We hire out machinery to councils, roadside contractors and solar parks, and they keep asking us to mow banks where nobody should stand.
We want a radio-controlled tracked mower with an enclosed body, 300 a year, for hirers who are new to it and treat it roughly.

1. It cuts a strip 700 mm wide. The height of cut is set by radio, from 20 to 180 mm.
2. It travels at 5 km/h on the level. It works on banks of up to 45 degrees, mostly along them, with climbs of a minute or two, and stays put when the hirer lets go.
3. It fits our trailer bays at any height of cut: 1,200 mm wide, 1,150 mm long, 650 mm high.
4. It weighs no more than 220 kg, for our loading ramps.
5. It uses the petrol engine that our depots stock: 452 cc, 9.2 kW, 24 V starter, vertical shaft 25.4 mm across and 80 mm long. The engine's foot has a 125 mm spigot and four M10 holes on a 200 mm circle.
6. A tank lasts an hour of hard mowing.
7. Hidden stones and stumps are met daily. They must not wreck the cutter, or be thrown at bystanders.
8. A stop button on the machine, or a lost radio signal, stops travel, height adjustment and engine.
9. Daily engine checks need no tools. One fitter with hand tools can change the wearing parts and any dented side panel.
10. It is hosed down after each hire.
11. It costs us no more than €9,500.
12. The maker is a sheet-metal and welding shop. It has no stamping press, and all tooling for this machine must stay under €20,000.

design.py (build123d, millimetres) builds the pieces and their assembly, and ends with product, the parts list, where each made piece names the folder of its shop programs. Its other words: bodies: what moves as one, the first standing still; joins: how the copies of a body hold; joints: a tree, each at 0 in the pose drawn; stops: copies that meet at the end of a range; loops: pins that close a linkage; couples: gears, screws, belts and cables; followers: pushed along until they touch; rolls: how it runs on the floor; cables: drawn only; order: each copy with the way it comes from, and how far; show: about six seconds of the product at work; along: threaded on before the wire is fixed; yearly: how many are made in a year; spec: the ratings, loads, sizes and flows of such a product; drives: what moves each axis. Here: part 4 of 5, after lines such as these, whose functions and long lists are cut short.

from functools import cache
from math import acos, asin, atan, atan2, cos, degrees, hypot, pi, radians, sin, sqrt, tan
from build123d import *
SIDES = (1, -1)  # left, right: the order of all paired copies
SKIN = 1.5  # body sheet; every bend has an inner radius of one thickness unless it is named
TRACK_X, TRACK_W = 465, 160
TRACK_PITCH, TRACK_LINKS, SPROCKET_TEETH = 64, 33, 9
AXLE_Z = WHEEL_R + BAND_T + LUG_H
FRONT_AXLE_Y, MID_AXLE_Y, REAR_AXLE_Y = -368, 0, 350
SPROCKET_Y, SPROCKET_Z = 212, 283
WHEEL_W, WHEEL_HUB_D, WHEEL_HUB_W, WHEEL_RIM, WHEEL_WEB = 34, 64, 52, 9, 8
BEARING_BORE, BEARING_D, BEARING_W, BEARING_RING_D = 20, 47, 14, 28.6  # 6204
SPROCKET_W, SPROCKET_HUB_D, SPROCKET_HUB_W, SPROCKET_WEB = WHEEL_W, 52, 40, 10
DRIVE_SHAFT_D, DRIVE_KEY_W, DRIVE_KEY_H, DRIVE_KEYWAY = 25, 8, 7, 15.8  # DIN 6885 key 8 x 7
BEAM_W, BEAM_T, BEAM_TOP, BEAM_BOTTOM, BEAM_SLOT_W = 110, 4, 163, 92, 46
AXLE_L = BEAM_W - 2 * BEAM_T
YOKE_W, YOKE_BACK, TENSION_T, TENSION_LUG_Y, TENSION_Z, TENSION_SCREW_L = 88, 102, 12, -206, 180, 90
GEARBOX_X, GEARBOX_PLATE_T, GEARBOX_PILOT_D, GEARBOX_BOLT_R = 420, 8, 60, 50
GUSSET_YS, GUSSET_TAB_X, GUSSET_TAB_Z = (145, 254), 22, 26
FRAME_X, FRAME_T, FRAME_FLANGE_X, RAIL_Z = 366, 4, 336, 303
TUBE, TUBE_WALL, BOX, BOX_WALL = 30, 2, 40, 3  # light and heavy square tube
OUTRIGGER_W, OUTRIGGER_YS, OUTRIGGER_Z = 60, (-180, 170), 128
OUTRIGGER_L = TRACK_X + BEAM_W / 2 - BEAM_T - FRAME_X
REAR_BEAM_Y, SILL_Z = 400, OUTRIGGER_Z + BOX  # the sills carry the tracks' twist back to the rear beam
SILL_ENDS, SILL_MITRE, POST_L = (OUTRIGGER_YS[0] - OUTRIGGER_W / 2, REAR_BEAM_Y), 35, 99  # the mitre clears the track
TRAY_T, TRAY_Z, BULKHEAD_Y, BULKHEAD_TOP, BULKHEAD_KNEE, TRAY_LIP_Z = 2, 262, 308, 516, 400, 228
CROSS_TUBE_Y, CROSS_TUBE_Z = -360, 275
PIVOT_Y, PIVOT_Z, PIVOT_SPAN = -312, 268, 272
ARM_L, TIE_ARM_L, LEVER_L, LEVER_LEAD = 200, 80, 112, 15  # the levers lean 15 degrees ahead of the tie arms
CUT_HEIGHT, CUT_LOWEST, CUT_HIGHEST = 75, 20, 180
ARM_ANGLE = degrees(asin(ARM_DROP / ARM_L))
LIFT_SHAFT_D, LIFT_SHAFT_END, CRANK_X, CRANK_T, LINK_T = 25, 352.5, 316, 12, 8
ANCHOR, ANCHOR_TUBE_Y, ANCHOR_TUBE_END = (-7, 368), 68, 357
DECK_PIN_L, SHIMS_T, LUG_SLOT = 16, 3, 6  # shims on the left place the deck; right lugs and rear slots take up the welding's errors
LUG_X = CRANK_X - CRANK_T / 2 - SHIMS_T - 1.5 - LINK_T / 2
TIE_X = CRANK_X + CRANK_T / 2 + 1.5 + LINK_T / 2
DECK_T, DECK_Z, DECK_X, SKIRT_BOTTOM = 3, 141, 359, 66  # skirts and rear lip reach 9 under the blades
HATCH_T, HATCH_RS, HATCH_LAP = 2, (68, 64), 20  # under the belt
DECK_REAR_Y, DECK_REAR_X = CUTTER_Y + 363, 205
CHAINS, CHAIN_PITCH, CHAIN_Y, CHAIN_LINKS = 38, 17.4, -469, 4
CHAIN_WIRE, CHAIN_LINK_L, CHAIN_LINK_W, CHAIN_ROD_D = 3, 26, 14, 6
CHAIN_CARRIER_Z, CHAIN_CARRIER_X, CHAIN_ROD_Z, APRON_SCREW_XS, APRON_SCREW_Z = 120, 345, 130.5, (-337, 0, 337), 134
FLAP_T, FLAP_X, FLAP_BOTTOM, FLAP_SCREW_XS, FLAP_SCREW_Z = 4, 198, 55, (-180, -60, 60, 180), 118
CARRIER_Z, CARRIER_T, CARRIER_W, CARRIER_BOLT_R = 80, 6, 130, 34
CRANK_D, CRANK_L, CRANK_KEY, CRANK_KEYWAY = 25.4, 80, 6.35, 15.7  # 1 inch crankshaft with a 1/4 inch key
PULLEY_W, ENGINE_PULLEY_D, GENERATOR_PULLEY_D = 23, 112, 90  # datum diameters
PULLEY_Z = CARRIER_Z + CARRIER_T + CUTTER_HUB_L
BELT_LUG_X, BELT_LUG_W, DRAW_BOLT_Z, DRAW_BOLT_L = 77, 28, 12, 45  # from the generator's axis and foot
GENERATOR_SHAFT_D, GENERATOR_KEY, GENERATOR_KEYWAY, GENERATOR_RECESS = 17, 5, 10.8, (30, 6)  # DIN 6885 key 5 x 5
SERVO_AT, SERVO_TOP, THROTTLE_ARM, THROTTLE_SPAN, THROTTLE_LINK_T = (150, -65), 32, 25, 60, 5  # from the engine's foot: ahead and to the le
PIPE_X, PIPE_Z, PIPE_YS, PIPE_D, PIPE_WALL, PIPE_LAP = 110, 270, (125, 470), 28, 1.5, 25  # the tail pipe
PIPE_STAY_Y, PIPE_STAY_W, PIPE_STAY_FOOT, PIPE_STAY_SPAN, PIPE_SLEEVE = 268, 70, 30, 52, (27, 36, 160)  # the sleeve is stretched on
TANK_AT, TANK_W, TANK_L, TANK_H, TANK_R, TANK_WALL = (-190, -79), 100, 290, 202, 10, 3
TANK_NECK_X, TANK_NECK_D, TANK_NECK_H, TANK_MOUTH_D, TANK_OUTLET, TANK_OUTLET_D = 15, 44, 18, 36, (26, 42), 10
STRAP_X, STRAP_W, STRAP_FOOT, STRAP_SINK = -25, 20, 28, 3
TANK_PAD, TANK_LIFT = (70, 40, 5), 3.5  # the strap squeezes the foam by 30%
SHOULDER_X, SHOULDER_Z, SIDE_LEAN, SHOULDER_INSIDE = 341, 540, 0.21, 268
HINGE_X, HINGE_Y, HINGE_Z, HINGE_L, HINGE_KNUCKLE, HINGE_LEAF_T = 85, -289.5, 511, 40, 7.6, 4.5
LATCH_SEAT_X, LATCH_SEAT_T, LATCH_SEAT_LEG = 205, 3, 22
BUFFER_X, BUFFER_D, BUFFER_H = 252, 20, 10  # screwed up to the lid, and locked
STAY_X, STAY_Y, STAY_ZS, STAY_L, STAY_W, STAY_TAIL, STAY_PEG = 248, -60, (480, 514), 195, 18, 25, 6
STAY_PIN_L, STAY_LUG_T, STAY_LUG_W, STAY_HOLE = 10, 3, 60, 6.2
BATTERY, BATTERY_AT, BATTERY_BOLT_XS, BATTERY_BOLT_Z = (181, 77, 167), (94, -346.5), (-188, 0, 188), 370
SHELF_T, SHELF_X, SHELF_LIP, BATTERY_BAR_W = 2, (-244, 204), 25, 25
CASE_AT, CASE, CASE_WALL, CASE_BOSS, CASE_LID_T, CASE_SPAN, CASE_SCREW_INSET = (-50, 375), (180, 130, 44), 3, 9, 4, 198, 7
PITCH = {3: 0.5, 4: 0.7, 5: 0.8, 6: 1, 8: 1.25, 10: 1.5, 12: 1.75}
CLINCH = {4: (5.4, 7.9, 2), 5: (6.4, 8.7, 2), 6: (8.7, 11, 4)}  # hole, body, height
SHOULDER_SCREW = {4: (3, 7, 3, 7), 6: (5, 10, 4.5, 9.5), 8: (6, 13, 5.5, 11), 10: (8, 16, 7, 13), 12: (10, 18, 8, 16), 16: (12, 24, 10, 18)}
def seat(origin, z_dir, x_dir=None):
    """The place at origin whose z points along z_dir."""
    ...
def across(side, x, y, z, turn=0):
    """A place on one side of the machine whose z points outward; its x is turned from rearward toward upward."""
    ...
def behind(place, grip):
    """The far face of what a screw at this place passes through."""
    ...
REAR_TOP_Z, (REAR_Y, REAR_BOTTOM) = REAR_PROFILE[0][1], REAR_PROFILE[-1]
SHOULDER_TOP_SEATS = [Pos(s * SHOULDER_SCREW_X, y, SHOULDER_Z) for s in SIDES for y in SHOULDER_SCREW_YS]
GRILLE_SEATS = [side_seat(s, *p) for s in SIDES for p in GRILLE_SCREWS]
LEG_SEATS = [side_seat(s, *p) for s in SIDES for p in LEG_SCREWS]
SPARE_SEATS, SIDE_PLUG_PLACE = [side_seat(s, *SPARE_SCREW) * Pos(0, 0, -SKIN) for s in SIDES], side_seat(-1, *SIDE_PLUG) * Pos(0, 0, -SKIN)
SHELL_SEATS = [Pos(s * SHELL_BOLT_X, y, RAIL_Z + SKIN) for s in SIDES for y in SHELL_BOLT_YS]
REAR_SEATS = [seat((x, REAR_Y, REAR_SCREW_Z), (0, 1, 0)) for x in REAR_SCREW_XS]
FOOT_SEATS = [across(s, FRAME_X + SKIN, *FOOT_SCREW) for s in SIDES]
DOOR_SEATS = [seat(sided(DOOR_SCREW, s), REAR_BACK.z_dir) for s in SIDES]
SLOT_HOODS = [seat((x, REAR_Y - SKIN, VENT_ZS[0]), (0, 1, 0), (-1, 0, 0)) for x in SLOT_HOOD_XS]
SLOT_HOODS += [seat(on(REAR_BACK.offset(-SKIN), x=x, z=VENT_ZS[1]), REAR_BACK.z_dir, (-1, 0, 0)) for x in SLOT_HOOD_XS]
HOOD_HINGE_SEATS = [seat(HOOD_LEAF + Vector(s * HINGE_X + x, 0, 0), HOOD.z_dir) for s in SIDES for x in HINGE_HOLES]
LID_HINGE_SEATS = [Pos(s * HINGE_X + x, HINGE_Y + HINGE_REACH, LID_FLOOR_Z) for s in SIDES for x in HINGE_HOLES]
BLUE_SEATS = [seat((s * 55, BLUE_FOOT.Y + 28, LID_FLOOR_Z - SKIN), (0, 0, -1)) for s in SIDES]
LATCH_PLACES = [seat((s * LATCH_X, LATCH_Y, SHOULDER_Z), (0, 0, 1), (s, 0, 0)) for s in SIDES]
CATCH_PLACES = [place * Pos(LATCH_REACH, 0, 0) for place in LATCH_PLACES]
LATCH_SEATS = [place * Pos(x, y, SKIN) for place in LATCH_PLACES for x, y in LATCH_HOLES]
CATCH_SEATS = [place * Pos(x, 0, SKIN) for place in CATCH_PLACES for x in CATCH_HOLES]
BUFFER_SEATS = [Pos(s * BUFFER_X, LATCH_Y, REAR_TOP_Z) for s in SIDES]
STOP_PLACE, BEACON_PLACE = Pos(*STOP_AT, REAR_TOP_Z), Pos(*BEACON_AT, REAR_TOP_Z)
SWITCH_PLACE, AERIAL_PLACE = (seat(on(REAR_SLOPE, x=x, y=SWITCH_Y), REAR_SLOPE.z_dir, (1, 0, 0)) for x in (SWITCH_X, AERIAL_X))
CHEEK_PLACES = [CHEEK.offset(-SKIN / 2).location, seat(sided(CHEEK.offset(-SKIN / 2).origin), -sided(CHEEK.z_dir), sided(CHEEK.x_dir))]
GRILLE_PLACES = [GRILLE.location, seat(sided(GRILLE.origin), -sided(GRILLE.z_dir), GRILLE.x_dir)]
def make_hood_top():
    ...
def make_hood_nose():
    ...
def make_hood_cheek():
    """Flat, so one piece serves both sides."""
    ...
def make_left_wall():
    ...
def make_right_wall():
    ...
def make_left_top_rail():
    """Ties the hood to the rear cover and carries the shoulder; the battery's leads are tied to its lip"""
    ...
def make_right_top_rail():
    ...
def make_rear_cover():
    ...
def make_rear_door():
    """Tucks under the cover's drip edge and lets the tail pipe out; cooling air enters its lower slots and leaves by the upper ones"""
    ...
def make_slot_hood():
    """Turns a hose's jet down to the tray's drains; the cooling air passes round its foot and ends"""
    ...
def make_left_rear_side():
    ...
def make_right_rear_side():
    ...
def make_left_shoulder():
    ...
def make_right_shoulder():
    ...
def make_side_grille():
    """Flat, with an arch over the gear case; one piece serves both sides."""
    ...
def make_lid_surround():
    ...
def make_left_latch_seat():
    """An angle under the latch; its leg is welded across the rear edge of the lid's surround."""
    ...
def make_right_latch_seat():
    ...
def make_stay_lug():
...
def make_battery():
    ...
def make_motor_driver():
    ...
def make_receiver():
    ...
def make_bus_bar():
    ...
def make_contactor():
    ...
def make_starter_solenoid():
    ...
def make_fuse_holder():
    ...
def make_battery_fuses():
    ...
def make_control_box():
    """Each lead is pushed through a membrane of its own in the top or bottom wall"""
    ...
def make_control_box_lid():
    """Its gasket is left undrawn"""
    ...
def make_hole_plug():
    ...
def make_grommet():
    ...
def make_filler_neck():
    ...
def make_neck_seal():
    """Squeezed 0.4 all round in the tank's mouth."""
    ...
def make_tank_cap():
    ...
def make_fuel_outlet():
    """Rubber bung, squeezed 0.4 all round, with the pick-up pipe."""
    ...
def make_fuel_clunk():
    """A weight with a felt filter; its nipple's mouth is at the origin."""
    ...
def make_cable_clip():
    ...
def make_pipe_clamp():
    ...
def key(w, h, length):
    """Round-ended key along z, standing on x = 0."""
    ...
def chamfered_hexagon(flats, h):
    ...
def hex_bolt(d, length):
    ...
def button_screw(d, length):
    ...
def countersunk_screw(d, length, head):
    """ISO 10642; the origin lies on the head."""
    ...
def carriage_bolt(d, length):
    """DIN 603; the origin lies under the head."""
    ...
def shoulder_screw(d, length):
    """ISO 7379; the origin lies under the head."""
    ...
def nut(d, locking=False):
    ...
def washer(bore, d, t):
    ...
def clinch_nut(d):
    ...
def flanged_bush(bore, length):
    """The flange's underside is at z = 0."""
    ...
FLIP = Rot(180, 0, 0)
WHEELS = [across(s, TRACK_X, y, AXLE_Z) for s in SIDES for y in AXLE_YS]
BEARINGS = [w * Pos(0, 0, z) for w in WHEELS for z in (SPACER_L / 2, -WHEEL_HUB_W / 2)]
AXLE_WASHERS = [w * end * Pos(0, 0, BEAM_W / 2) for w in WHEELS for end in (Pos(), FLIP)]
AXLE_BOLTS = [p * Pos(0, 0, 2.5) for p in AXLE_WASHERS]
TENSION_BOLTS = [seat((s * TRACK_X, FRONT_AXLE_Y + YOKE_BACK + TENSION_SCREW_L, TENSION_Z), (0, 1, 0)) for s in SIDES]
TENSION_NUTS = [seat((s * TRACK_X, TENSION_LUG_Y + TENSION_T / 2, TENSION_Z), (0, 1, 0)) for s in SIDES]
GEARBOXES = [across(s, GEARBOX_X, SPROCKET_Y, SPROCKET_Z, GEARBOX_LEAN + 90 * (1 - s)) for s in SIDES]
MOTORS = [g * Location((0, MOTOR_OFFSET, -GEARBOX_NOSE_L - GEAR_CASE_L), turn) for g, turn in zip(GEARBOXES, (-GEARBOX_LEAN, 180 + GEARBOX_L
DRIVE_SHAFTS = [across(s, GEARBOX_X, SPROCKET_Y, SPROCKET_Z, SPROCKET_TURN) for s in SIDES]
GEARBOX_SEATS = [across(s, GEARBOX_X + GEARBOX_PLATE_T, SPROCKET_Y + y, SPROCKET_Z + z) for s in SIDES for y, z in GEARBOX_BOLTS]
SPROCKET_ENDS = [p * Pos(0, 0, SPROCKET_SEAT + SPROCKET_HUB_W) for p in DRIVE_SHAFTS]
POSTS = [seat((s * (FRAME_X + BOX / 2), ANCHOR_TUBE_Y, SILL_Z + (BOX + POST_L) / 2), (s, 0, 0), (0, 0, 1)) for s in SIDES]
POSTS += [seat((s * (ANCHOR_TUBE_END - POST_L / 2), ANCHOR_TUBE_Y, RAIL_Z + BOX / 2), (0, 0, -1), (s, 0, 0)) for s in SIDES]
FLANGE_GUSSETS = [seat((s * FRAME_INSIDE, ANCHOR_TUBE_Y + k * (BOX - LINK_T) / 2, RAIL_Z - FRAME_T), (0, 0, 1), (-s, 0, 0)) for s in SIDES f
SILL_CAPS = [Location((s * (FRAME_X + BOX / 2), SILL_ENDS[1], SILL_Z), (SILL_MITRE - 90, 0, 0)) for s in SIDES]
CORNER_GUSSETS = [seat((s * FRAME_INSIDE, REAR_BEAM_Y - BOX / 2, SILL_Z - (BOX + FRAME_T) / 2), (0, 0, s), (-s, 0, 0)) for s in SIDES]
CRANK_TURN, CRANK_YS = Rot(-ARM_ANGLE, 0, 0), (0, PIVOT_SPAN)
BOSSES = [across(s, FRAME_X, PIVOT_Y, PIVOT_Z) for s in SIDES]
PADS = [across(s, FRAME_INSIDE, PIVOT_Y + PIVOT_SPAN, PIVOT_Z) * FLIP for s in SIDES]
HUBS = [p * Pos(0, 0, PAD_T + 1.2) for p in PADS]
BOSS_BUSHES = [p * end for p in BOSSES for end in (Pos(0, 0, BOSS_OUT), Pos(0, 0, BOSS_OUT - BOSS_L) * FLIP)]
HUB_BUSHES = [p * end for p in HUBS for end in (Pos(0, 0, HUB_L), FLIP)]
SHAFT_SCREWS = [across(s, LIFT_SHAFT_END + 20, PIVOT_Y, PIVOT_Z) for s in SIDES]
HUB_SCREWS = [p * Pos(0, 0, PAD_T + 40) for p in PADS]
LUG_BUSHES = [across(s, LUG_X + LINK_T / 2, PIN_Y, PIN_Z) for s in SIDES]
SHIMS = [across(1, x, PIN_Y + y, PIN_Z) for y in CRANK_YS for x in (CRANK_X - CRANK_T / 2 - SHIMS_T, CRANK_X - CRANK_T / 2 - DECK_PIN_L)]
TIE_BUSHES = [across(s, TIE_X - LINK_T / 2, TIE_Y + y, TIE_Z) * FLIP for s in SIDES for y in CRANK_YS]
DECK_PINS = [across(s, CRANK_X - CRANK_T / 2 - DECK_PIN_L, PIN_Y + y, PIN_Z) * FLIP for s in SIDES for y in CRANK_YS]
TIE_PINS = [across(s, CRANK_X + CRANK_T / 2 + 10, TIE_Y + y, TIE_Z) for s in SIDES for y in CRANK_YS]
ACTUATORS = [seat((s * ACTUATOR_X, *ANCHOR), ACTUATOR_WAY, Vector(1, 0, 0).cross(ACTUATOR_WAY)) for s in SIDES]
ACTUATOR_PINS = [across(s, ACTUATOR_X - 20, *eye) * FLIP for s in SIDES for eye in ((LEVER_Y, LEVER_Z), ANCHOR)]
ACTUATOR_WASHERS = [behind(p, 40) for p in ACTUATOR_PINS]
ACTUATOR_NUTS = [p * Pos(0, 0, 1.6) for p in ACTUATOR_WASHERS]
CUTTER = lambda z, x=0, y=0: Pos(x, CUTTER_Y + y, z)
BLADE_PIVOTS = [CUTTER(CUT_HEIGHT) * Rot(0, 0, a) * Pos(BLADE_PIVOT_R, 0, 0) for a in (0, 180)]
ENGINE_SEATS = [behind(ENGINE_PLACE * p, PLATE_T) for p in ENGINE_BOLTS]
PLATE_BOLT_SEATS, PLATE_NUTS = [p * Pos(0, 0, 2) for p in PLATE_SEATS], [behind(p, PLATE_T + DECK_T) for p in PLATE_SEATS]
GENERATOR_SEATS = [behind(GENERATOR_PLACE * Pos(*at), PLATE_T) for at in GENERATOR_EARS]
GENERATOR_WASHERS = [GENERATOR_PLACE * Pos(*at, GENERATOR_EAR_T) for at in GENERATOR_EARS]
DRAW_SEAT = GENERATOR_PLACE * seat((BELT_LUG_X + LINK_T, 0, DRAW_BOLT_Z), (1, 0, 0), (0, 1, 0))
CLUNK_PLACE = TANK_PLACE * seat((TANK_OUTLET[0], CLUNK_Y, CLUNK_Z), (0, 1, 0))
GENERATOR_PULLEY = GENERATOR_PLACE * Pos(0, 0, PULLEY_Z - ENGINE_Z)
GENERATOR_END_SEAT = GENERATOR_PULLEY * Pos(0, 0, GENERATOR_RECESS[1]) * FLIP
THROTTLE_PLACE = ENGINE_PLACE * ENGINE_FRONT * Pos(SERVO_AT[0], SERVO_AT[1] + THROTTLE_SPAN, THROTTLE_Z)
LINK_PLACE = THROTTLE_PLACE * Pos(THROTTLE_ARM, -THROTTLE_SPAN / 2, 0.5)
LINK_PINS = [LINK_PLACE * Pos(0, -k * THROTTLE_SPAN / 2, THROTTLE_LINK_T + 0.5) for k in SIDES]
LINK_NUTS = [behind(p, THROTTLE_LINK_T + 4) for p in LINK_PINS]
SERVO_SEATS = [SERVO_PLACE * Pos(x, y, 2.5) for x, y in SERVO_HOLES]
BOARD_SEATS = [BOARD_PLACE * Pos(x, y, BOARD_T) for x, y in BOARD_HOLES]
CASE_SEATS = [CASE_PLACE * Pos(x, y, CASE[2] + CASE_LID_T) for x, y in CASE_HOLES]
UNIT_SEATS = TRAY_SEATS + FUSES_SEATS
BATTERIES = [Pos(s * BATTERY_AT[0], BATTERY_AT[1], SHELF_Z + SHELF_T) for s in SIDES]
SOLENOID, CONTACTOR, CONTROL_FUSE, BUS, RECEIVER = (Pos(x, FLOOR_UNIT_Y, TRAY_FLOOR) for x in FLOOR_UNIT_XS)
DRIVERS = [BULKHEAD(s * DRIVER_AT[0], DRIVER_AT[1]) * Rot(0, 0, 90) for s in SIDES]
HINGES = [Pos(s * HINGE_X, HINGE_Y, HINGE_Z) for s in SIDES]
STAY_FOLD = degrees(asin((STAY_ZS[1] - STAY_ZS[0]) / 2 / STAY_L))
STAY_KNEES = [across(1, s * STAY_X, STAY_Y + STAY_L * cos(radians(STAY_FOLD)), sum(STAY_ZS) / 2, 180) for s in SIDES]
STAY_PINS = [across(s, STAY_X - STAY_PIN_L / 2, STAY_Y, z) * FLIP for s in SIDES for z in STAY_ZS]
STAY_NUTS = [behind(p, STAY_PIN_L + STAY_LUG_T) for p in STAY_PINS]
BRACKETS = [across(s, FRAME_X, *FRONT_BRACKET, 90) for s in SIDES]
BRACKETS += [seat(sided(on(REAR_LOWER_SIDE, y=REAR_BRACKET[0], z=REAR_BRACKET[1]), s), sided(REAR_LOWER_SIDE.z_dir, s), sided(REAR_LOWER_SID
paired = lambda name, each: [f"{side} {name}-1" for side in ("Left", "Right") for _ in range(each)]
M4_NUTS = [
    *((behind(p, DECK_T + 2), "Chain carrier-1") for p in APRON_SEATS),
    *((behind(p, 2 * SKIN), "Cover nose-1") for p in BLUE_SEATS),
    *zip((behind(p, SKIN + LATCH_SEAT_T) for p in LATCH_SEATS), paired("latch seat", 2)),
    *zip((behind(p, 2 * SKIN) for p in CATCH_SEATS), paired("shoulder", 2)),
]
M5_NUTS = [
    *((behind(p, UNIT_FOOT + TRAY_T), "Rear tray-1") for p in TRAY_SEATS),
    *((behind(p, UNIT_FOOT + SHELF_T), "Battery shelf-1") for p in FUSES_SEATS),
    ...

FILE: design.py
M6_NUTS = [
    *((behind(p, SKIN + TRAY_T), "Rear tray-1") for p in REAR_SEATS),
    *((behind(p, DECK_T + BATTERY[1] + SHELF_T), "Battery shelf-1") for p in BATTERY_SEATS),
    *zip((behind(p, 2 * SKIN) for p in SHOULDER_TOP_SEATS), paired("top rail", 2)),
    *((behind(p, SKIN), "Rear cover-1") for p in BUFFER_SEATS),
    *zip((behind(p, 2 * SKIN) for p in DOOR_SEATS), paired("rear side", 1)),
    *zip((behind(p, SKIN + FRAME_T) for p in SHELL_SEATS + FOOT_SEATS), paired("side plate", 2) + paired("side plate", 1)),
    *((behind(p, grip + DECK_T), "Deck top-1") for seats, grip in ((STRAP_SEATS, 2), (FLAP_SEATS, FLAP_T + DECK_T), (HATCH_SEATS, HATCH_T), (PIPE_STAY_SEATS, DECK_T)) for p in seats),
]


def copies(piece, places):
    return [place * piece for place in places]


if __name__ == "__main__":
    bolt_m10, button_m4, button_m5, button_m6 = hex_bolt(10, 20), button_screw(4, 6), button_screw(5, 6), button_screw(6, 10)
    lock_nut_m10, washer_m10, small_bush = nut(10, True), washer(10.5, 20, 2), flanged_bush(10, 7)
    assembly = Compound(children=[
        Pos() * make_left_side_plate(),  # Left side plate-1
        Pos() * make_right_side_plate(),  # Right side plate-1
        Pos(0, CROSS_TUBE_Y, CROSS_TUBE_Z) * make_cross_tube(),  # Cross tube-1
        Pos() * make_battery_shelf(),  # Battery shelf-1
        *copies(make_outrigger(), [Pos(s * (FRAME_X + OUTRIGGER_L / 2), y, OUTRIGGER_Z) for s in SIDES for y in OUTRIGGER_YS]),  # Outrigger
        Pos(0, REAR_BEAM_Y, SILL_Z) * make_rear_beam(),  # Rear beam-1
        *copies(make_sill(), [Location((s * (FRAME_X + BOX / 2), sum(SILL_ENDS) / 2, SILL_Z), 90) for s in SIDES]),  # Sill
        *copies(make_sill_cap(), SILL_CAPS),  # Sill cap
        *copies(make_corner_gusset(), CORNER_GUSSETS),  # Corner gusset
        Pos(TRACK_X, 0, 0) * make_left_track_beam(),  # Left track beam-1
        Pos(-TRACK_X, 0, 0) * make_right_track_beam(),  # Right track beam-1
        *copies(make_gearbox_plate(), [Pos(s * (GEARBOX_X + GEARBOX_PLATE_T / 2), SPROCKET_Y, SPROCKET_Z) for s in SIDES]),  # Gearbox plate
        *copies(make_gusset(), [seat((s * (GEARBOX_X + GEARBOX_PLATE_T), y, BEAM_TOP), (0, 0, 1), (s, 0, 0)) for s in SIDES for y in GUSSET_YS]),  # Gusset
        *copies(make_tension_lug(), [Pos(s * TRACK_X, TENSION_LUG_Y, TENSION_Z) for s in SIDES]),  # Tension lug
        *copies(make_side_bracket(), BRACKETS),  # Side bracket
        Pos() * make_rear_tray(),  # Rear tray-1
        Pos() * make_left_tunnel_half(),  # Left tunnel half-1
        Pos() * make_right_tunnel_half(),  # Right tunnel half-1
        *copies(make_pivot_boss(), BOSSES),  # Pivot boss
        *copies(make_pivot_pad(), PADS),  # Pivot pad
        *copies(make_post(), POSTS),  # Post
        *copies(make_flange_gusset(), FLANGE_GUSSETS),  # Flange gusset
        *copies(make_anchor_fork(), [Pos(x, *ANCHOR) for x in FORK_XS]),  # Anchor fork
        *copies(make_track(), [Pos(s * TRACK_X, 0, 0) for s in SIDES]),  # Track
        *copies(make_wheel(), WHEELS),  # Wheel
        *copies(washer(BEARING_RING_D + 0.1, BEARING_D, BEARING_W), BEARINGS),  # Bearing outer ring
        *copies(washer(BEARING_BORE, BEARING_RING_D, BEARING_W), BEARINGS),  # Bearing inner ring
        *copies(make_axle(), [w * Pos(0, 0, -AXLE_L / 2) for w in WHEELS]),  # Axle
        *copies(make_bearing_spacer(), [w * Pos(0, 0, -SPACER_L / 2) for w in WHEELS]),  # Bearing spacer
        *copies(make_axle_sleeve(), [w * Pos(0, 0, WHEEL_HUB_W / 2) for w in WHEELS]),  # Axle sleeve
        *copies(washer(10.5, 30, 2.5), AXLE_WASHERS),  # Axle washer
        *copies(bolt_m10, AXLE_BOLTS),  # Axle bolt
        *copies(make_yoke_back(), [Pos(s * TRACK_X, FRONT_AXLE_Y, AXLE_Z) for s in SIDES]),  # Yoke back
        *copies(make_yoke_arm(), [Pos(s * TRACK_X + k * (YOKE_W - BEAM_T) / 2, FRONT_AXLE_Y, AXLE_Z) for s in SIDES for k in SIDES]),  # Yoke arm
        *copies(hex_bolt(12, TENSION_SCREW_L), TENSION_BOLTS),  # Tension screw
        *copies(nut(12), TENSION_NUTS),  # Tension nut
        *copies(make_gearbox_case(), GEARBOXES),  # Gearbox case
        *copies(make_gearbox_shaft(), DRIVE_SHAFTS),  # Gearbox shaft
        *copies(make_motor_housing(), MOTORS),  # Motor housing
        *copies(make_motor_rotor(), MOTORS),  # Motor rotor
        *copies(make_motor_brake(), MOTORS),  # Motor brake
        *copies(hex_bolt(8, 20), GEARBOX_SEATS),  # Gearbox bolt
        *copies(unit([key(DRIVE_KEY_W, DRIVE_KEY_H, 32)]), [p * Pos(DRIVE_SHAFT_D / 2 - 4, 0, SPROCKET_SEAT + 19) for p in DRIVE_SHAFTS]),  # Sprocket key
        *copies(make_sprocket(), [p * Pos(0, 0, -SPROCKET_HUB_W / 2) for p in SPROCKET_ENDS]),  # Sprocket
        *copies(washer(10.5, 40, 3), SPROCKET_ENDS),  # Sprocket washer
        *copies(bolt_m10, [p * Pos(0, 0, 3) for p in SPROCKET_ENDS]),  # Sprocket bolt
        across(1, 0, PIVOT_Y, PIVOT_Z) * make_lift_shaft(),  # Lift shaft-1
        *copies(make_bell_crank(), [Pos(s * CRANK_X, PIVOT_Y + y, PIVOT_Z) * CRANK_TURN for s in SIDES for y in CRANK_YS]),  # Bell crank
        *copies(make_lift_lever(), [Pos(x, PIVOT_Y, PIVOT_Z) * Rot(LEVER_LEAD - ARM_ANGLE, 0, 0) for x in FORK_XS]),  # Lift lever
        *copies(make_crank_hub(), HUBS),  # Crank hub
        *copies(make_tie_rod(), [Pos(s * TIE_X, TIE_Y + PIVOT_SPAN / 2, TIE_Z) for s in SIDES]),  # Tie rod
        *copies(flanged_bush(12, 9), BOSS_BUSHES),  # Pivot bush
        *copies(flanged_bush(16, 12), HUB_BUSHES),  # Hub bush
        *copies(small_bush, LUG_BUSHES),  # Lug bush
        *copies(small_bush, TIE_BUSHES),  # Tie bush
        *copies(shoulder_screw(12, 20), SHAFT_SCREWS),  # Shaft screw
        *copies(shoulder_screw(16, 40), HUB_SCREWS),  # Hub screw
        *copies(shoulder_screw(10, DECK_PIN_L), DECK_PINS),  # Deck pin
        *copies(washer(10, 16, SHIMS_T), SHIMS),  # Shim pack
        *copies(shoulder_screw(10, 10), TIE_PINS),  # Tie pin
        *copies(make_actuator_housing(), ACTUATORS),  # Actuator housing
        *copies(make_actuator_rod(), [p * Pos(0, 0, ACTUATOR_OUT) for p in ACTUATORS]),  # Actuator rod
        *copies(shoulder_screw(8, 40), ACTUATOR_PINS),  # Actuator pin
        *copies(washer(6.4, 18, 1.6), ACTUATOR_WASHERS),  # Actuator washer
        *copies(nut(6, True), ACTUATOR_NUTS),  # Actuator nut
        Pos() * make_deck_top(),  # Deck top-1
        Pos() * make_left_skirt(),  # Left skirt-1
        Pos() * make_right_skirt(),  # Right skirt-1
        *copies(make_front_lug(), [Pos(s * LUG_X, PIN_Y, PIN_Z) for s in SIDES]),  # Front lug
        *copies(make_rear_lug(), [Pos(s * LUG_X, PIN_Y + PIVOT_SPAN, PIN_Z) for s in SIDES]),  # Rear lug
        Pos() * make_baffle(),  # Baffle-1
        Pos() * make_front_rib(),  # Front rib-1
        Pos() * make_rear_rib(),  # Rear rib-1
        APRON_PLATE_PLACE * make_apron_plate(),  # Apron plate-1
        *copies(button_screw(5, 8), APRON_PLATE_SEATS),  # Apron plate screw
        HATCH_PLACE * make_belt_hatch(),  # Belt hatch-1
        *copies(button_m6, HATCH_SEATS),  # Hatch screw
        Pos() * make_chain_carrier(),  # Chain carrier-1
        across(1, 0, CHAIN_Y, CHAIN_ROD_Z) * make_chain_rod(),  # Chain rod-1
        *copies(make_chain(), [Pos(x, CHAIN_Y, CHAIN_ROD_Z + CHAIN_ROD_D / 2) for x in CHAIN_XS]),  # Chain
        *copies(button_screw(4, 8), APRON_SEATS),  # Apron screw
        Pos(0, DECK_REAR_Y, FLAP_SCREW_Z) * make_rear_flap(),  # Rear flap-1
        Pos(0, DECK_REAR_Y + FLAP_T, FLAP_SCREW_Z) * make_flap_strip(),  # Flap strip-1
        *copies(button_screw(6, 16), FLAP_SEATS),  # Flap screw
        ENGINE_PLACE * make_engine_plate(),  # Engine plate-1
        *copies(washer_m10, PLATE_SEATS),  # Plate washer
        *copies(bolt_m10, PLATE_BOLT_SEATS),  # Plate bolt
        *copies(unit([hexagon(17, 0, 8)], [cylinder(10, 0, 8)]), PLATE_NUTS),  # Plate nut
        ENGINE_PLACE * make_engine_block(),  # Engine block-1
        ENGINE_PLACE * make_engine_shroud(),  # Engine shroud-1
        ENGINE_PLACE * make_engine_muffler(),  # Muffler-1
        PIPE_PLACE * make_tail_pipe(),  # Tail pipe-1
        PIPE_STAY_PLACE * make_pipe_stay(),  # Pipe stay-1
        PIPE_PLACE * Pos(0, 0, 3) * make_pipe_clamp(),  # Pipe clamp-1
        PIPE_PLACE * Pos(0, 0, PIPE_STAY_Y + 10 - PIPE_YS[0]) * washer(*PIPE_SLEEVE),  # Pipe sleeve-1
        *copies(button_m6, PIPE_STAY_SEATS),  # Pipe screw
        ENGINE_PLACE * make_crankshaft(),  # Crankshaft-1
        THROTTLE_PLACE * make_throttle_lever(),  # Throttle lever-1
        *copies(bolt_m10, ENGINE_SEATS),  # Engine bolt
        ENGINE_PLACE * Pos(CRANK_D / 2 - 3.55, 0, CRANK_KEY_Z) * unit([key(CRANK_KEY, CRANK_KEY, CRANK_KEY_L)]),  # Crank key-1
        CUTTER(PULLEY_Z) * make_engine_pulley(),  # Engine pulley-1
        GENERATOR_PLACE * make_generator_housing(),  # Generator housing-1
        GENERATOR_PLACE * make_generator_rotor(),  # Generator rotor-1
        *copies(carriage_bolt(10, 40), GENERATOR_SEATS),  # Generator bolt
        *copies(washer_m10, GENERATOR_WASHERS),  # Generator washer
        *copies(lock_nut_m10, [p * Pos(0, 0, 2) for p in GENERATOR_WASHERS]),  # Generator nut
        GENERATOR_PLACE * Pos(BELT_LUG_X, 0, 0) * make_belt_lug(),  # Belt lug-1
        DRAW_SEAT * hex_bolt(8, DRAW_BOLT_L),  # Draw bolt-1
        GENERATOR_PLACE * Pos(GENERATOR_SHAFT_D / 2 - 3, 0, GENERATOR_END + 8) * unit([key(GENERATOR_KEY, GENERATOR_KEY, 12)]),  # Generator key-1
        GENERATOR_PULLEY * make_generator_pulley(),  # Generator pulley-1
        GENERATOR_END_SEAT * washer(6.4, 25, 1.5),  # Pulley washer-1
        GENERATOR_END_SEAT * Pos(0, 0, 1.5) * hex_bolt(6, 10),  # Pulley bolt-1
        CUTTER(PULLEY_Z + PULLEY_W / 2) * Rot(0, 0, GENERATOR_TURN) * make_v_belt(),  # V-belt-1
        CUTTER(CARRIER_Z + CARRIER_T) * make_cutter_hub(),  # Cutter hub-1
        CUTTER(CARRIER_Z) * make_blade_carrier(),  # Blade carrier-1
        *copies(hex_bolt(10, 16), [CUTTER(CARRIER_Z, *p) * FLIP for p in CARRIER_BOLTS]),  # Carrier bolt
        CUTTER(CARRIER_Z) * FLIP * washer(13, 37, 3),  # Centre washer-1
        CUTTER(CARRIER_Z - 3) * FLIP * hex_bolt(12, 35),  # Centre bolt-1
        *copies(make_blade(), [p * Pos(0, 0, 0.3) for p in BLADE_PIVOTS]),  # Blade
        *copies(make_blade_bush(), [p * Pos(0, 0, -BLADE_BUSH_FLANGE[1]) for p in BLADE_PIVOTS]),  # Blade bush
        *copies(countersunk_screw(10, 30, BLADE_BOLT_HEAD), [behind(p, BLADE_BUSH_FLANGE[1]) for p in BLADE_PIVOTS]),  # Blade bolt
        *copies(lock_nut_m10, [p * Pos(0, 0, CARRIER_Z + CARRIER_T - CUT_HEIGHT) for p in BLADE_PIVOTS]),  # Blade nut
        SERVO_PLACE * make_servo_bracket(),  # Servo bracket-1
        SERVO_PLACE * make_servo_case(),  # Servo case-1
        SERVO_PLACE * make_servo_horn(),  # Servo horn-1
        *copies(button_screw(3, 6), SERVO_SEATS),  # Servo screw
        LINK_PLACE * make_throttle_link(),  # Throttle link-1
        *copies(shoulder_screw(4, 6), LINK_PINS),  # Link pin
        *copies(nut(3, True), LINK_NUTS),  # Link nut
        CLIP_PLACE * make_cable_clip(),  # Cable clip-1
        CLIP_SEAT * button_screw(5, 8),  # Clip screw-1
        *copies(unit([block(*TANK_PAD[:2], 0, TANK_PAD[2])]), [Pos(TANK_AT[0], TANK_AT[1] + k * TANK_L / 3, DECK_Z) for k in SIDES]),  # Tank pad
        TANK_PLACE * make_fuel_tank(),  # Fuel tank-1
        TANK_PLACE * Pos(TANK_NECK_X, 0, TANK_H) * make_filler_neck(),  # Filler neck-1
        TANK_PLACE * Pos(TANK_NECK_X, 0, TANK_H) * make_neck_seal(),  # Neck seal-1
        TANK_PLACE * Pos(TANK_NECK_X, 0, TANK_H + TANK_NECK_H) * make_tank_cap(),  # Tank cap-1
        TANK_PLACE * Pos(*TANK_OUTLET, TANK_H) * make_fuel_outlet(),  # Fuel outlet-1
        CLUNK_PLACE * make_fuel_clunk(),  # Fuel clunk-1
        TANK_PLACE * Pos(STRAP_X, 0, -TANK_LIFT) * make_tank_strap(),  # Tank strap-1
        *copies(button_m6, STRAP_SEATS),  # Strap screw
        *copies(make_battery(), BATTERIES),  # Battery
        seat((0, BATTERY_REAR, BATTERY_BOLT_Z), (0, 1, 0), (1, 0, 0)) * make_battery_bar(),  # Battery bar-1
        *copies(hex_bolt(6, 90), BATTERY_SEATS),  # Battery screw
        FUSES_PLACE * make_battery_fuses(),  # Battery fuses-1
        *copies(make_motor_driver(), DRIVERS),  # Motor driver
        RECEIVER * make_receiver(),  # Receiver-1
        BUS * make_bus_bar(),  # Bus bar-1
        CONTACTOR * make_contactor(),  # Contactor-1
        SOLENOID * make_starter_solenoid(),  # Starter solenoid-1
        CONTROL_FUSE * make_fuse_holder(),  # Control fuse-1
        *copies(button_screw(5, 8), UNIT_SEATS),  # Unit screw
        CASE_PLACE * make_control_box(),  # Control box-1
        CASE_PLACE * Pos(0, 0, CASE[2]) * make_control_box_lid(),  # Control box lid-1
        *copies(button_screw(4, 12), CASE_SEATS),  # Box screw
        BOARD_PLACE * make_control_board(),  # Control board-1
        *copies(button_screw(3, 6), BOARD_SEATS),  # Board screw
        *copies(make_grommet(), GROMMET_PLACES),  # Grommet
        Pos() * make_hood_top(),  # Hood top-1
        Pos() * make_hood_nose(),  # Hood nose-1
        *copies(make_hood_cheek(), CHEEK_PLACES),  # Hood cheek
        Pos() * make_left_wall(),  # Left wall-1
        Pos() * make_right_wall(),  # Right wall-1
        Pos() * make_left_top_rail(),  # Left top rail-1
        Pos() * make_right_top_rail(),  # Right top rail-1
        Pos() * make_rear_cover(),  # Rear cover-1
        Pos() * make_left_rear_side(),  # Left rear side-1
        Pos() * make_right_rear_side(),  # Right rear side-1
        *copies(button_m6, SHELL_SEATS + FOOT_SEATS),  # Shell screw
        Pos() * make_rear_door(),  # Rear door-1
        *copies(make_slot_hood(), SLOT_HOODS),  # Slot hood
        *copies(button_screw(6, 8), REAR_SEATS + DOOR_SEATS),  # Door screw
        Pos() * make_left_shoulder(),  # Left shoulder-1
        Pos() * make_right_shoulder(),  # Right shoulder-1
        *copies(make_side_grille(), GRILLE_PLACES),  # Side grille
        *copies(button_screw(6, 8), SHOULDER_TOP_SEATS),  # Top screw
        *copies(button_m5, GRILLE_SEATS),  # Grille screw
        *copies(button_m5, LEG_SEATS + SPARE_SEATS),  # Side screw
        SIDE_PLUG_PLACE * make_hole_plug(),  # Hole plug-1
        Pos() * make_lid_surround(),  # Lid surround-1
        Pos() * make_left_latch_seat(),  # Left latch seat-1
        Pos() * make_right_latch_seat(),  # Right latch seat-1
        Pos() * make_engine_cover(),  # Engine cover-1
        Pos() * make_cover_nose(),  # Cover nose-1
        *copies(button_m4, BLUE_SEATS),  # Nose screw

        *copies(make_hinge_fixed_leaf(), HINGES),  # Hinge fixed leaf
        *copies(make_hinge_moving_leaf(), HINGES),  # Hinge moving leaf
        *copies(button_m4, HOOD_HINGE_SEATS + LID_HINGE_SEATS),  # Hinge screw
        *copies(make_stay_bracket(), [Location((s * (STAY_X + STAY_PIN_L / 2), STAY_Y, STAY_ZS[0]), -90 * s) for s in SIDES]),  # Stay bracket
        *copies(make_stay_lug(), [Pos(s * (STAY_X + (STAY_PIN_L + STAY_LUG_T) / 2), STAY_Y, STAY_ZS[1]) for s in SIDES]),  # Stay lug
        *copies(make_stay_fork(), [p * Rot(0, 0, STAY_FOLD) for p in STAY_KNEES]),  # Stay fork
        *copies(make_stay_blade(), [p * Rot(0, 0, -STAY_FOLD) for p in STAY_KNEES]),  # Stay blade
        *copies(shoulder_screw(8, STAY_PIN_L), STAY_PINS),  # Stay pin
        *copies(nut(6, True), STAY_NUTS),  # Stay nut
        *copies(make_latch_base(), LATCH_PLACES),  # Latch base
        *copies(make_latch_lever(), LATCH_PLACES),  # Latch lever
        *copies(make_latch_grip(), LATCH_PLACES),  # Latch grip
        *copies(make_latch_bail(), LATCH_PLACES),  # Latch bail
        *copies(make_latch_catch(), CATCH_PLACES),  # Latch catch
        *copies(button_screw(4, 8), LATCH_SEATS + CATCH_SEATS),  # Latch screw
        *copies(make_lid_buffer(), [p * Pos(0, 0, SHOULDER_Z - LATCH_SEAT_T - BUFFER_H - REAR_TOP_Z) for p in BUFFER_SEATS]),  # Lid buffer
        *copies(unit([chamfered_hexagon(10, 3)], [cylinder(6, 0, 3)]), BUFFER_SEATS),  # Buffer nut
        STOP_PLACE * make_stop_guard(),  # Stop guard-1
        STOP_PLACE * make_stop_body(),  # Stop body-1
        STOP_PLACE * make_stop_head(),  # Stop head-1
        STOP_PLACE * make_stop_contacts(),  # Stop contacts-1
        BEACON_PLACE * make_beacon(),  # Beacon-1
        SWITCH_PLACE * make_main_switch(),  # Main switch-1
        *copies(make_panel_nut(), [behind(p, SKIN) for p in (STOP_PLACE, BEACON_PLACE, SWITCH_PLACE)]),  # Panel nut
        AERIAL_PLACE * make_aerial(),  # Aerial-1
        behind(AERIAL_PLACE, SKIN) * nut(12),  # Aerial nut-1
        *copies(clinch_nut(4), [p for p, _ in M4_NUTS]),  # Clinch nut M4
        *copies(clinch_nut(5), [p for p, _ in M5_NUTS]),  # Clinch nut M5
        *copies(clinch_nut(6), [p for p, _ in M6_NUTS]),  # Clinch nut M6
    ])


# The product

GREY, BLUE, DARK, BLACK, ZINC = "#56595e paint", "#6cc3dc paint", "#3c4144 paint", "black paint", "zinc steel"
DC01, S235, S355, C45 = "steel DC01", "mild steel S235", "structural steel S355", "steel C45"
X, Y, Z, NEG_X, NEG_Y, NEG_Z = [1, 0, 0], [0, 1, 0], [0, 0, 1], [-1, 0, 0], [0, -1, 0], [0, 0, -1]
PATCH = ", with a thread-locking patch"
HANDS = (("left", "Left", 1, 1), ("right", "Right", 2, -1))


def made(material, finish, *names):
    return {name: {"folder": name.lower().replace(" ", "_"), "material": material, "finish": finish} for name in names}


def standard(code, *names, **more):
    return {name: {"bought": code, **more} for name in names}


def bought(description, material, finish, grams, *threads):
    return {"bought": description, "material": material, "finish": finish, "grams": grams, **({"threads": list(threads)} if threads else {})}


def thread(d, z0, z1, place=Pos(), male=False, pitch=None):
    return {"male": male, "d": d, "pitch": pitch or PITCH[d], "from": list((place * Pos(0, 0, z0)).position), "to": list((place * Pos(0, 0, z1)).position)}


def shoulder(d, length, grams, patched=True):
    size, _, _, reach = SHOULDER_SCREW[d]
    return bought(f"socket head shoulder screw, shoulder {d} h8 x {length}, thread M{size} x {reach}, grade 12.9{PATCH * patched}", "alloy steel 12.9", "blackened steel", grams, thread(size, -length, -length - reach, male=True))


def patched_bolt(d, length, grams):
    return bought(f"hexagon bolt M{d} x {length}, grade 8.8{PATCH}", "steel 8.8", ZINC, grams, thread(d, 0, -length, male=True))


def c(name, *numbers):
    return [f"{name}-{k}" for k in numbers or (1,)]


def upto(name, last, first=1):
    return c(name, *range(first, last + 1))


def ones(*names):
    return [f"{name}-1" for name in names]


def axis_of(place):
    return [round(v, 6) for v in Plane(place).z_dir]


def put(names, way=None, travel=None, **more):
    return {"put": names, **({"from": way, "travel": travel} if way else {}), **more}


def each(name, places, travel, numbers=None):
    """Steps that bring copies in along their own axes; those that come the same way share a step."""
    ways = {}
    for k in numbers or range(1, len(places) + 1):
        ways.setdefault(tuple(axis_of(places[k - 1])), []).append(f"{name}-{k}")
    return [put(names, list(way), travel) for way, names in ways.items()]


CLINCHED = [(f"Clinch nut M{d}-{k}", place, host) for d, nuts in ((4, M4_NUTS), (5, M5_NUTS), (6, M6_NUTS)) for k, (place, host) in enumerate(nuts, 1)]


def nuts_of(*hosts):
    return [name for name, _, host in CLINCHED if host in hosts]


def clinch(*hosts):
    ways = {}
    for name, place, host in CLINCHED:
        if host in hosts:
            ways.setdefault(tuple(axis_of(place)), []).append(name)
    return [put(names, list(way), 10) for way, names in ways.items()]


def hinge(name, on, moves, at, axis=X, **more):
    return {"name": name, "type": "hinge", "on": on, "moves": moves, "at": list(at), "axis": list(axis), **more}


def welds(*pairs):
    return [[a, b, "weld"] for a, b in pairs]


GEARMOTOR = "brushless gear motor 24 V 800 W 3600 rpm with Hall sensors, 25:1 spur and planetary gearbox, spring-applied brake 8 N m 24 V 25 W"
ENGINE = "vertical-shaft petrol engine 452 cc, 9.2 kW, 24 V electric start, pulse fuel pump, fuel valve 24 V 0.4 A that shuts without current, guarded muffler with spark arrester, shaft 25.4 x 80"
GENERATOR = "permanent-magnet generator 2500 W with its fan-cooled rectifier and charge regulator, 28 V 90 A DC, shaft 17"
ACTUATOR = "electric linear actuator 24 V 1.5 A, 1500 N, holds 3000 N at rest, 6 mm/s, stroke 100, eyes 8, self-locking, with end switches"
BEARING = "ball bearing 6204-2RS, 20 x 47 x 14"
NECK = "push-in filler neck for a 36 mm hole, with its seal, thread 44 x 3"
SERVO = "waterproof servo 5 V 2 A, 2 N m, with aluminium horn"
HINGE = "concealed-leaf butt hinge 40 mm, tapped M4"
STAY = "folding lid stay with a friction knee, 6 N m, arms 195, eyes 8"
LATCH = "toggle latch, adjustable wire bail, red grip, 1000 N"  # the bail's adjusting thread is left undrawn
CONTROL_BOX = "sealed enclosure IP65, 180 x 130 x 48, with mounting ears, lid gasket and membrane entries for its leads"
STOP = "low-profile emergency stop for a 22.3 hole, mushroom 40, twist release, 2 NC contacts 6 A"

pieces = {
    **made(DC01, GREY, "Hood top", "Hood nose", "Hood cheek", "Left wall", "Right wall", "Left top rail", "Right top rail", "Rear cover", "Rear door", "Slot hood", "Left rear side", "Right rear side", "Lid surround", "Engine cover"),
    **made(DC01, GREY, "Rear tray", "Left tunnel half", "Right tunnel half", "Battery shelf"),
    **made(DC01, BLUE, "Left shoulder", "Right shoulder", "Cover nose"),
    **made(DC01, BLACK, "Side grille"),
    **made(S235, GREY, "Left side plate", "Right side plate", "Cross tube", "Left track beam", "Right track beam", "Gearbox plate", "Gusset", "Flange gusset", "Tension lug", "Side bracket", "Pivot boss", "Pivot pad", "Anchor fork", "Stay bracket", "Stay lug"),
    **made(S235, GREY, "Left latch seat", "Right latch seat"),
    **made(S355, GREY, "Rear beam", "Sill", "Outrigger", "Post"),
    **made(S235, DARK, "Deck top", "Left skirt", "Right skirt", "Front lug", "Rear lug", "Baffle", "Front rib", "Rear rib", "Belt hatch", "Engine plate", "Belt lug", "Servo bracket", "Chain carrier"),
    **made(DC01, DARK, "Apron plate"),
    **made("stainless steel 304", "stainless steel", "Tail pipe", "Pipe stay"),
    **made(S235, BLACK, "Bell crank", "Lift lever", "Crank hub", "Tie rod", "Yoke back", "Yoke arm", "Tank strap", "Battery bar", "Flap strip"),
    **made(S235, ZINC, "Chain rod", "Throttle link", "Bearing spacer", "Axle sleeve"),
    **made(C45, ZINC, "Axle", "Engine pulley", "Generator pulley", "Cutter hub"),
    **made("case-hardening steel 16MnCr5", "blackened steel", "Blade bush"),
    **made(S355, BLACK, "Lift shaft", "Blade carrier"),
    **made("wear steel 450 HB", BLACK, "Blade"),
    **made("cast aluminium AlSi7Mg T6", BLACK, "Wheel"),
    **made("ductile iron", BLACK, "Sprocket"),
    **made("rubber NR", "black rubber", "Rear flap"),
    **made("FR4", "green", "Control board"),
    **made("HDPE", "black plastic", "Fuel tank"),
    **made(S235, GREY, "Sill cap", "Corner gusset"),
    "Track": bought(f"rubber track {TRACK_W} x {TRACK_PITCH} x {TRACK_LINKS}, steel bars and cords", "rubber", "black rubber", 12500),
    "Gearbox case": bought(GEARMOTOR, "aluminium", "aluminium", 3000, *(thread(8, 0, -20, p) for p in PolarLocations(GEARBOX_BOLT_R, 4, 45).local_locations)),
    "Gearbox shaft": bought(GEARMOTOR, "steel", "steel", 2200, thread(10, SPROCKET_SEAT + SPROCKET_HUB_W - 1, SPROCKET_SEAT + SPROCKET_HUB_W - 25)),
    "Motor housing": bought(GEARMOTOR, "aluminium", "aluminium", 2700),
    "Motor rotor": bought(GEARMOTOR, "steel", "steel", 1300),
    "Motor brake": bought(GEARMOTOR, "steel", BLACK, 1600),
    "Engine block": bought(ENGINE, "aluminium", "aluminium", 20500, *(thread(10, 0, 24, p) for p in ENGINE_BOLTS)),
    "Engine shroud": bought(ENGINE, "PP", "black plastic", 1600),
    "Muffler": bought(ENGINE, "steel", "steel", 1900),
    "Crankshaft": bought(ENGINE, "steel", "steel", 9000, thread(12, -CRANK_L, 34 - CRANK_L)),
    "Throttle lever": bought(ENGINE, "steel", ZINC, 10, thread(3, 0, -3, Pos(THROTTLE_ARM, 0, 0))),
    "Generator housing": bought(GENERATOR, "aluminium", "aluminium", 4100, thread(8, 0, -DRAW_THREAD, DRAW_HOLE)),
    "Generator rotor": bought(GENERATOR, "steel", "steel", 1900, thread(6, GENERATOR_END, GENERATOR_END + 18)),
    "V-belt": {**bought("cogged V-belt BX, 17 x 11, inside length 710", "rubber", "black rubber", 135), "flexible": True},
    "Actuator housing": bought(ACTUATOR, "aluminium", "aluminium", 750),
    "Actuator rod": bought(ACTUATOR, "stainless steel", "chrome", 280),
    "Servo case": bought(SERVO, "PA6", "black plastic", 56),
    "Servo horn": bought(SERVO, "aluminium", "aluminium", 5, thread(3, THROTTLE_Z - SERVO_TOP, THROTTLE_Z - SERVO_TOP - 3, Pos(THROTTLE_ARM, 0, 0))),
    "Chain": bought(f"long-link chain {CHAIN_WIRE} x {CHAIN_LINK_L}, cut to {CHAIN_LINKS} links, zinc-plated", "mild steel", ZINC, 15.5),
    "Battery": bought("sealed AGM starter battery 12 V 20 Ah", "ABS", "black plastic", 6100),
    "Motor driver": bought("brushless motor driver 24 V, 50 A, 100 A peak, Hall inputs, sealed", "aluminium", "aluminium", 620),
    "Receiver": bought("radio receiver 2.4 GHz, 5 V, serial output with fail-safe", "ABS", "black plastic", 30),
    "Bus bar": bought("insulated bus bar 250 A, six studs", "PA6", "black plastic", 110),
    "Contactor": bought("DC contactor 200 A, coil 24 V 0.3 A", "PA6", "black plastic", 380),
    "Starter solenoid": bought("starter solenoid 150 A, coil 24 V 1.2 A", "steel", "brass", 220),
    "Battery fuses": bought("covered fuse block with two slow bolt-down fuses, each 125 A, 32 V", "PA6", "black plastic", 130),
    "Control fuse": bought("bolt-down fuse 15 A 32 V in its holder", "PA6", "black plastic", 60),
    "Control box": bought(CONTROL_BOX, "PC", "grey plastic", 200, *(thread(4, CASE[2], CASE[2] - 10, Pos(*at)) for at in CASE_HOLES), *(thread(3, CASE_BOSS, CASE_BOSS - 6, Pos(*at)) for at in BOARD_HOLES)),
    "Control box lid": bought(CONTROL_BOX, "PC", "grey plastic", 110),
    "Grommet": bought("rubber grommet for a 30 mm hole, 30 x 24, 2 mm panel", "rubber", "black rubber", 3),
    "Cable clip": bought("rubber-lined cable clamp DIN 3016 for a bundle of 18, band 12, hole 5.3", "zinc steel", ZINC, 9),
    "Hole plug": bought("hole plug 16 mm, domed head 20, panel 0.8 to 3.2", "PA6", "white plastic", 0.9),
    "Pipe clamp": bought("stainless exhaust band clamp for a pipe of 28, band 18", "stainless steel", "stainless steel", 35),
    "Pipe sleeve": bought("woven glass-fibre exhaust sleeve for 650 C, 27 x 36, cut to 160", "glass-fibre fabric", "light grey fabric", 45),
    "Tank pad": bought("self-adhesive pad 70 x 40 x 5, closed-cell NBR foam", "foam", "black rubber", 2),
    "Filler neck": bought(NECK, "PA6", "black plastic", 15, thread(TANK_NECK_D, 4, TANK_NECK_H, male=True, pitch=3)),
    "Neck seal": bought(NECK, "rubber NBR", "black rubber", 4),
    "Tank cap": bought("vented fuel cap with roll-over valve, thread 44 x 3", "PA6", "black plastic", 22, thread(TANK_NECK_D, -14, 0, pitch=3)),
    "Fuel outlet": bought("tank bung with pick-up pipe", "rubber NBR", "black rubber", 10),
    "Fuel clunk": bought("weighted fuel pick-up with felt filter, 16 x 28", "brass", "brass", 22),
    "Hinge fixed leaf": bought(HINGE, "stainless steel", "chrome", 24, *(thread(4, -SKIN, -SKIN - HINGE_LEAF_T, HINGES[0].inverse() * p) for p in HOOD_HINGE_SEATS[:2])),
    "Hinge moving leaf": bought(HINGE, "stainless steel", "chrome", 18, *(thread(4, -SKIN, -SKIN - HINGE_LEAF_T, HINGES[0].inverse() * p) for p in LID_HINGE_SEATS[:2])),
    "Stay fork": bought(STAY, "zinc steel", ZINC, 140),
    "Stay blade": bought(STAY, "zinc steel", ZINC, 105),
    "Latch base": bought(LATCH, "zinc steel", ZINC, 24),
    "Latch lever": bought(LATCH, "zinc steel", ZINC, 11),
    "Latch grip": bought(LATCH, "PVC", "#c0281e plastic", 3),
    "Latch bail": bought(LATCH, "zinc steel", ZINC, 8),
    "Latch catch": bought("catch plate for a toggle latch", "zinc steel", BLACK, 5),
    "Lid buffer": bought("rubber buffer 20 x 10 with stud M6 x 18", "rubber", "black rubber", 9, thread(6, 0, -18, male=True)),
    "Stop guard": bought("guard for a 22 mm emergency stop button", "PA6", "#f2c030 plastic", 26),
    "Stop body": bought(STOP, "PA6", "black plastic", 14, thread(22, 0, -14, male=True, pitch=1.5)),
    "Stop head": bought(STOP, "PA6", "#c0281e plastic", 14),
    "Stop contacts": bought(STOP, "PA6", "grey plastic", 28),
    "Beacon": bought("LED flashing beacon 24 V 3 W, amber, stud M22", "PC", "#e8641e plastic", 85, thread(22, 0, -16, male=True, pitch=1.5)),
    "Main switch": bought("battery isolator switch 200 A, stud M22", "PA6", "black plastic", 90, thread(22, 0, -14, male=True, pitch=1.5)),
    "Panel nut": bought("panel nut M22 x 1.5", "PA6", "black plastic", 3, thread(22, 0, 6, pitch=1.5)),
    "Aerial": bought("puck aerial 2.4 GHz, stud M12", "ASA", "black plastic", 35, thread(12, 0, -14, male=True)),
    "Pivot bush": bought("flanged plain bush 12 x 14 x 9, flange 20, plastic", "filled pa6 with solid lubricant", "dark grey plastic", 0.8),
    **dict.fromkeys(("Lug bush", "Tie bush"), bought("flanged plain bush 10 x 12 x 7, flange 18, plastic", "filled pa6 with solid lubricant", "dark grey plastic", 0.6)),
    "Hub bush": bought("flanged plain bush 16 x 18 x 12, flange 24, plastic", "filled pa6 with solid lubricant", "dark grey plastic", 1.3),
    "Deck pin": shoulder(10, DECK_PIN_L, 24),
    "Tie pin": shoulder(10, 10, 20),
    "Shim pack": bought("shim rings DIN 988 10 x 16, six of 0.5, shared out between the lug's two sides at fitting", "steel", "steel", 2.9),
    "Shaft screw": shoulder(12, 20, 40),
    "Hub screw": shoulder(16, 40, 110),
    "Actuator pin": shoulder(8, 40, 23, patched=False),
    "Stay pin": shoulder(8, STAY_PIN_L, 11, patched=False),
    "Link pin": shoulder(4, 6, 1.7, patched=False),
    **dict.fromkeys(("Sprocket bolt", "Engine bolt", "Axle bolt", "Plate bolt"), patched_bolt(10, 20, 22)),
    "Carrier bolt": patched_bolt(10, 16, 20),
    "Centre bolt": patched_bolt(12, 35, 44),
    "Gearbox bolt": patched_bolt(8, 20, 13),
    "Generator bolt": bought("carriage bolt DIN 603 M10 x 40, grade 8.8", "steel 8.8", ZINC, 36, thread(10, -14, -40, male=True)),
    "Plate nut": bought("hexagon weld nut DIN 929 M10", "mild steel", DARK, 10, thread(10, 0, 8)),
    "Pulley bolt": patched_bolt(6, 10, 5),
    "Sprocket key": bought("parallel key DIN 6885 A 8 x 7 x 32", "steel C45", "steel", 13),
    "Crank key": bought("parallel key 6.35 x 6.35 x 56", "steel C45", "steel", 17),
    "Generator key": bought("parallel key DIN 6885 A 5 x 5 x 12", "steel C45", "steel", 2),
    "Axle washer": bought("large washer ISO 7093 M10 x 30", "steel", ZINC, 12),
    "Sprocket washer": bought("large washer M10 x 40 x 3", "steel", ZINC, 27),
    "Centre washer": bought("large washer ISO 7093 M12 x 37", "steel", ZINC, 22),
    "Actuator washer": bought("large washer ISO 7093 M6 x 18", "steel", ZINC, 2.8),
    "Pulley washer": bought("large washer M6 x 25 x 1.5", "steel", ZINC, 5),
    "Bearing outer ring": bought(BEARING, "bearing steel 100Cr6", "steel", 76),
    "Bearing inner ring": bought(BEARING, "bearing steel 100Cr6", "steel", 34),
    **standard("ISO10642 M10x30", "Blade bolt"),
    **standard(f"ISO4017 M12x{TENSION_SCREW_L}", "Tension screw"),
    **standard("ISO7040 M6", "Actuator nut", "Stay nut"),
    # The button screws, the battery screws and the draw bolt go in with medium threadlocker.
    # Box and board screws take a grade for plastics instead: the usual one cracks polycarbonate.
    **standard(f"ISO4017 M8x{DRAW_BOLT_L}", "Draw bolt"),
    **standard("ISO4017 M6x90", "Battery screw"),
    **standard("ISO7380 M3x6", "Servo screw", "Board screw"),
    **standard("ISO7380 M4x6", "Hinge screw", "Nose screw", finish="stainless steel"),
    **standard("ISO7380 M4x8", "Apron screw", "Latch screw", finish="stainless steel"),
    **standard("ISO7380 M4x12", "Box screw", finish="stainless steel"),
    **standard("ISO7380 M5x6", "Grille screw", "Side screw", finish="stainless steel"),
    **standard("ISO7380 M5x8", "Unit screw", "Clip screw", "Apron plate screw", finish="stainless steel"),
    **standard("ISO7380 M6x8", "Top screw", "Door screw", finish="stainless steel"),
    **standard("ISO7380 M6x10", "Strap screw", "Shell screw", "Hatch screw", "Pipe screw", finish="stainless steel"),
    **standard("ISO7380 M6x16", "Flap screw", finish="stainless steel"),
    **standard("ISO4032 M12", "Tension nut", "Aerial nut"),
    **standard("ISO4035 M6", "Buffer nut"),
    **standard("ISO7040 M10", "Generator nut", "Blade nut"),
    **standard("ISO10511 M3", "Link nut"),
    **standard("ISO7089 M10", "Generator washer", "Plate washer"),
    **{f"Clinch nut M{d}": {"bought": f"CLINCH M{d}"} for d in CLINCH},
}

bodies = {
    "chassis": ones("Left side plate"),
    "lift shaft": [
        *ones("Lift shaft"), *upto("Lift lever", 4), *upto("Shaft screw", 2), *upto("Shim pack", 2),
        *(n for name in ("Bell crank", "Deck pin", "Tie pin", "Actuator pin", "Actuator washer", "Actuator nut") for n in c(name, 1, 3)),
    ],
    "deck": [
        *ones("Deck top", "Left skirt", "Right skirt", "Baffle", "Front rib", "Rear rib", "Apron plate", "Belt hatch", "Chain carrier", "Chain rod", "Rear flap", "Flap strip", "Cable clip", "Clip screw"),
        *ones("Engine plate", "Engine block", "Engine shroud", "Muffler", "Tail pipe", "Pipe stay", "Pipe clamp", "Pipe sleeve", "Generator housing", "Belt lug", "Draw bolt", "V-belt", "Servo bracket", "Servo case"),
        *ones("Fuel tank", "Filler neck", "Neck seal", "Tank cap", "Fuel outlet", "Tank strap"),
        *upto("Chain", CHAINS), *upto("Apron screw", 3), *upto("Hatch screw", 6), *nuts_of("Chain carrier-1", "Deck top-1"),
        *(n for name in ("Front lug", "Rear lug", "Lug bush", "Strap screw", "Tank pad", "Apron plate screw", "Pipe screw", "Generator bolt", "Generator washer", "Generator nut") for n in upto(name, 2)),
        *(n for name in ("Flap screw", "Plate bolt", "Plate washer", "Plate nut", "Engine bolt", "Servo screw") for n in upto(name, 4)),
    ],
    "cutter": [*ones("Crankshaft", "Crank key", "Engine pulley", "Cutter hub", "Blade carrier", "Centre washer", "Centre bolt"), *(n for name in ("Carrier bolt", "Blade bush", "Blade bolt", "Blade nut") for n in upto(name, 2))],
    "generator": ones("Generator rotor", "Generator key", "Generator pulley", "Pulley washer", "Pulley bolt"),
    "clunk": ones("Fuel clunk"),
    "servo horn": ones("Servo horn", "Link pin", "Link nut"),
    "throttle link": ones("Throttle link"),
    "throttle lever": ["Throttle lever-1", "Link pin-2", "Link nut-2"],
    "lid": [
        *ones("Lid surround", "Engine cover", "Cover nose", "Left latch seat", "Right latch seat"), *nuts_of("Left latch seat-1", "Right latch seat-1", "Cover nose-1"),
        *upto("Hinge screw", 8, 5), *upto("Latch screw", 4), *c("Stay pin", 2, 4), *c("Stay nut", 2, 4),
        *(n for name in ("Nose screw", "Hinge moving leaf", "Latch base", "Stay lug") for n in upto(name, 2)),
    ],
    "stop head": ones("Stop head"),
}
LATCH_OPEN, BAIL_PARKED, BLADE_SWING = 100, 180, [-155.5, 97.5]  # a bail that is thrown back lies on its grip, clear of the catch
STAY_REACH = 2 * STAY_L * cos(asin((STAY_W + STAY_PEG) / 2 / STAY_TAIL) / 2)
STAY_FOOT, STAY_HEAD = (Vector(STAY_Y - HINGE_Y, z - HINGE_Z) for z in STAY_ZS)
LID_OPEN = round(degrees(acos((STAY_FOOT.length**2 + STAY_HEAD.length**2 - STAY_REACH**2) / (2 * STAY_FOOT.length * STAY_HEAD.length))) - STAY_FOOT.get_angle(STAY_HEAD) - 0.05, 1)
joints = [
    hinge("lift shaft", "chassis", "lift shaft", (0, PIVOT_Y, PIVOT_Z)),
    hinge("deck pin", "lift shaft", "deck", (0, PIN_Y, PIN_Z)),
    hinge("cutter", "deck", "cutter", CUTTER(CARRIER_Z).position, NEG_Z),  # the engine turns it one way only, clockwise from above
    hinge("generator", "deck", "generator", GENERATOR_PULLEY.position, NEG_Z),
    hinge("clunk", "deck", "clunk", CLUNK_PLACE.position, slack=True),  # it swings and slides every way on its hose
    hinge("throttle", "deck", "servo horn", SERVO_PLACE.position, Z, range=[-30, 30]),
    hinge("throttle link", "servo horn", "throttle link", LINK_PINS[0].position, Z),
    hinge("throttle lever", "deck", "throttle lever", THROTTLE_PLACE.position, Z),
    hinge("lid", "chassis", "lid", (0, HINGE_Y, HINGE_Z), range=[0, LID_OPEN], after={"left latch": LATCH_OPEN, "right latch": LATCH_OPEN}, holds_by=ones("Stay blade", "Stay fork")),
    {"name": "stop button", "type": "slide", "on": "chassis", "moves": "stop head", "at": list(STOP_PLACE.position), "axis": NEG_Z, "range": [0, 5], "holds_by": ones("Stop head", "Stop body")},
]
loops = [{"between": ["throttle link", "throttle lever"], "at": list(LINK_PINS[1].position), "axis": Z}]
couples = [{"follows": "generator", "drive": "cutter", "between": ones("Generator pulley", "Engine pulley"), "belt": "V-belt-1"}]
stops = [
    {"joint": "lid", "at": 0, "between": ones("Left latch seat", "Lid buffer")},
    {"joint": "lid", "at": LID_OPEN, "between": ones("Stay blade", "Stay fork")},
    {"joint": "stop button", "at": 5, "between": ones("Stop head", "Stop body")},
]
# 800 W at 3600 rpm is 2.1 N m; through 25:1 at 90% that is 48 N m at 144 rpm, and 9 teeth x 64 mm make it 5 km/h.
# The board ramps the tracks' speed over 2 s, so that a start uphill leaves the nose down.
# The engine is governed to 2600 rpm: 95 m/s at the blade tips, and 3240 rpm at the generator.
drives = [
    {"joint": "cutter", "by": ones("Engine block", "Crankshaft"), "rated": 24, "peak": 28, "speed": 15600},
    {"joint": "throttle", "by": ones("Servo case", "Servo horn"), "rated": 0.7, "peak": 2, "speed": 300},
]
followers = []
